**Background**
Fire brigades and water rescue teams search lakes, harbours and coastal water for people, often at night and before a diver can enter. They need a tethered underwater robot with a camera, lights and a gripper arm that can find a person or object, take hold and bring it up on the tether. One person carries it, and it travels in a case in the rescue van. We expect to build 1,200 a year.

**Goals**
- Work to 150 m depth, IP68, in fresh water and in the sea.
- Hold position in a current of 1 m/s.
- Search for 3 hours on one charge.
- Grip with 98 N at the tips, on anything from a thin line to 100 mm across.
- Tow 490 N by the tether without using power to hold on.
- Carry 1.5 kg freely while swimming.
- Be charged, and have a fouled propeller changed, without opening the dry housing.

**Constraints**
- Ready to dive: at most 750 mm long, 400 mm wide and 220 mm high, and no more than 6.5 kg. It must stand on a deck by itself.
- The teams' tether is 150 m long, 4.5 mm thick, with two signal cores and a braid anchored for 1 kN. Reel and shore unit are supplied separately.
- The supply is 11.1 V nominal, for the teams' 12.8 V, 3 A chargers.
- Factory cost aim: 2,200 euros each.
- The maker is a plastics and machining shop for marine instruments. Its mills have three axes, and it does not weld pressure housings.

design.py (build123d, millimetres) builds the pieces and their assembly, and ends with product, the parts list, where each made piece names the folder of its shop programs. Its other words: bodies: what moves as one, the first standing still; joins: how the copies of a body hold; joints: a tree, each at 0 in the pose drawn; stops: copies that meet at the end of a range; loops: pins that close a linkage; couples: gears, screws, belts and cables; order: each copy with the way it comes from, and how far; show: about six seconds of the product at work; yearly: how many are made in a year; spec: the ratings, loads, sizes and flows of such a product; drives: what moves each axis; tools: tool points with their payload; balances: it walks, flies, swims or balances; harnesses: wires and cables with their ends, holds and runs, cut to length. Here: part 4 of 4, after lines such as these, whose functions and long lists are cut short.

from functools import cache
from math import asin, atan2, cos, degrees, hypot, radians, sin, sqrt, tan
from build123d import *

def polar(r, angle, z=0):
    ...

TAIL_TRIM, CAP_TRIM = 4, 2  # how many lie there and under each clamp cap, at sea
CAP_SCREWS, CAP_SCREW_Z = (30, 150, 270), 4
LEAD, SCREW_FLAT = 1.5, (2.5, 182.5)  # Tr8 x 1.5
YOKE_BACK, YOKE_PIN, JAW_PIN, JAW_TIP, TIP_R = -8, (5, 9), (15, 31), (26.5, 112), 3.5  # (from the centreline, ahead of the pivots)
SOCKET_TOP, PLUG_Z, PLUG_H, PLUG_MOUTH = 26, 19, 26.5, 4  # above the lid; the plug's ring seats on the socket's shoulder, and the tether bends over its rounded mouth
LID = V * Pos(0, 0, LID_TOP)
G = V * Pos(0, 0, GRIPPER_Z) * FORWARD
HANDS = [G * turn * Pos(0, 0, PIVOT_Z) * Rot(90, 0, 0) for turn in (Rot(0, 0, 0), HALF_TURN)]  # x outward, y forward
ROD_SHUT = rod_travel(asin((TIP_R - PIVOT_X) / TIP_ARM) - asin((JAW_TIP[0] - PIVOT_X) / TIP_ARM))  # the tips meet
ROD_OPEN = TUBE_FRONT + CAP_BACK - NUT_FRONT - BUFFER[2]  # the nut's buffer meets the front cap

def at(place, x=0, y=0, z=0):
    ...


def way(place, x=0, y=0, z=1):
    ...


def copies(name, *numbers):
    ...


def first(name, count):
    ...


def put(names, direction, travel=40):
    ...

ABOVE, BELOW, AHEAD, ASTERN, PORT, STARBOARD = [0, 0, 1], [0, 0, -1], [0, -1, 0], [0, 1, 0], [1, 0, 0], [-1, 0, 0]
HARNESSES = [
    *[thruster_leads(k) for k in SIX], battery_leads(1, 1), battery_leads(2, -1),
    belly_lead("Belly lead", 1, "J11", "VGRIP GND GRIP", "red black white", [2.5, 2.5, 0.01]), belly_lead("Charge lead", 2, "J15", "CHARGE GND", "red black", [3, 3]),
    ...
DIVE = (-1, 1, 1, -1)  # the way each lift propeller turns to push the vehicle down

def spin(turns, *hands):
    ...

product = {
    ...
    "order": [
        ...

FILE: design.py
        *[{"group": f"jaw {k}", "steps": [{"put": [f"Jaw-{k}"]}, put(f"Jaw bush-{k}", ABOVE)]} for k in (1, 2)],
        {"group": "gripper", "steps": [
            {"put": ["Drive housing-1"]}, put(["Thrust bearing-1", "Thrust washer-1"], AHEAD, 80), put("Lead screw-1", AHEAD, 100), put(["Thrust bearing-2", "Thrust washer-2"], ASTERN, 60), put("Lock nut-1", ASTERN, 60),
            put("@gearmotor", ASTERN, 60), put(first("Coupling screw", 2), PORT), put("Drive nut-1", AHEAD, 60), put("Push rod-1", AHEAD), put("Buffer-1", AHEAD, 100), put("@front cap", AHEAD, 110),
            put("Rod seal-1", AHEAD, 50), put("Seal cover-1", AHEAD, 50), put("Jaw head-1", AHEAD, 60), put("Head screw-1", BELOW), put("Yoke-1", AHEAD), put("@jaw 1", AHEAD), put("@jaw 2", AHEAD),
            put(first("Pivot pin", 2), ABOVE), put(first("Pivot clip", 2), AHEAD, 12), put(copies("Link", 2, 3), ABOVE), put(first("Link pin", 4), ABOVE), put(copies("Link", 1, 4), BELOW), put(first("Link clip", 4), AHEAD, 9),
            put("Gripper tube-1", ASTERN, 300), put("@rear cap", ASTERN), *[put(name, way(G, *polar(1, a)), 20) for name, a in zip(first("Cap screw", 3), CAP_SCREWS)],
            put("Float half-1", ABOVE), put("Float half-2", BELOW), put("Waist float-1", PORT), put("Waist float-2", STARBOARD)]},
        put(first("Saddle", 2), BELOW, 60), put("@gripper", BELOW, 70), put(first("Clamp cap", 2), BELOW), put(first("Clamp screw", 4), BELOW, 60),
        *[put(name, BELOW) for name in first("Trim weight", TAIL_TRIM + 2 * CAP_TRIM)], put(first("Trim screw", 2), BELOW), put(first("Sea trim screw", 4), BELOW),
        put("Charge cap-1", BELOW), put("Gripper plug-1", BELOW), put("Tether plug-1", ABOVE),
    ],
    "harnesses": HARNESSES,
    "show": [
        {"light": True, "seconds": 0.4},
        {"move": {**spin(2, *DIVE), "gripper drive": 360 * ROD_OPEN / LEAD}, "seconds": 1.8},
        {"move": spin(4, *DIVE, 0.5, -0.5), "seconds": 1.2},
        {"move": {**spin(3, *DIVE), "gripper drive": 360 * ROD_SHUT / LEAD}, "seconds": 2.2},
        {"move": spin(-1, *DIVE, 1, -1), "seconds": 1.4},
    ],
    "spec": {"grams": 4400 + 900,  # the vehicle, and an estimate for the gripper
             "size": [346, None, None], "volts": 11.1, "ip": 68, "run_hours": 3,
             "work": [{"drive": "gripper drive", "by": "motor", "out": "rod", "travel": round(ROD_OPEN - ROD_SHUT, 1), "newtons": 1500, "rated": 1200}],
             "loads": [*[{"on": jaw, "newtons": 490 / 2, "way": AHEAD} for jaw in first("Jaw", 2)],
                       {"on": "Jaw-1", "newtons": 490, "way": [0, -0.94, -0.34], "at": at(HANDS[0], *JAW_TIP)},  # the whole tow on one hook, in line with the tether plug
                       {"on": "Tether socket-1", "newtons": 490, "way": ABOVE},
                       {"on": "Tether plug-1", "newtons": 490, "way": ASTERN, "at": at(LID, z=PLUG_Z + PLUG_H)}]},
}
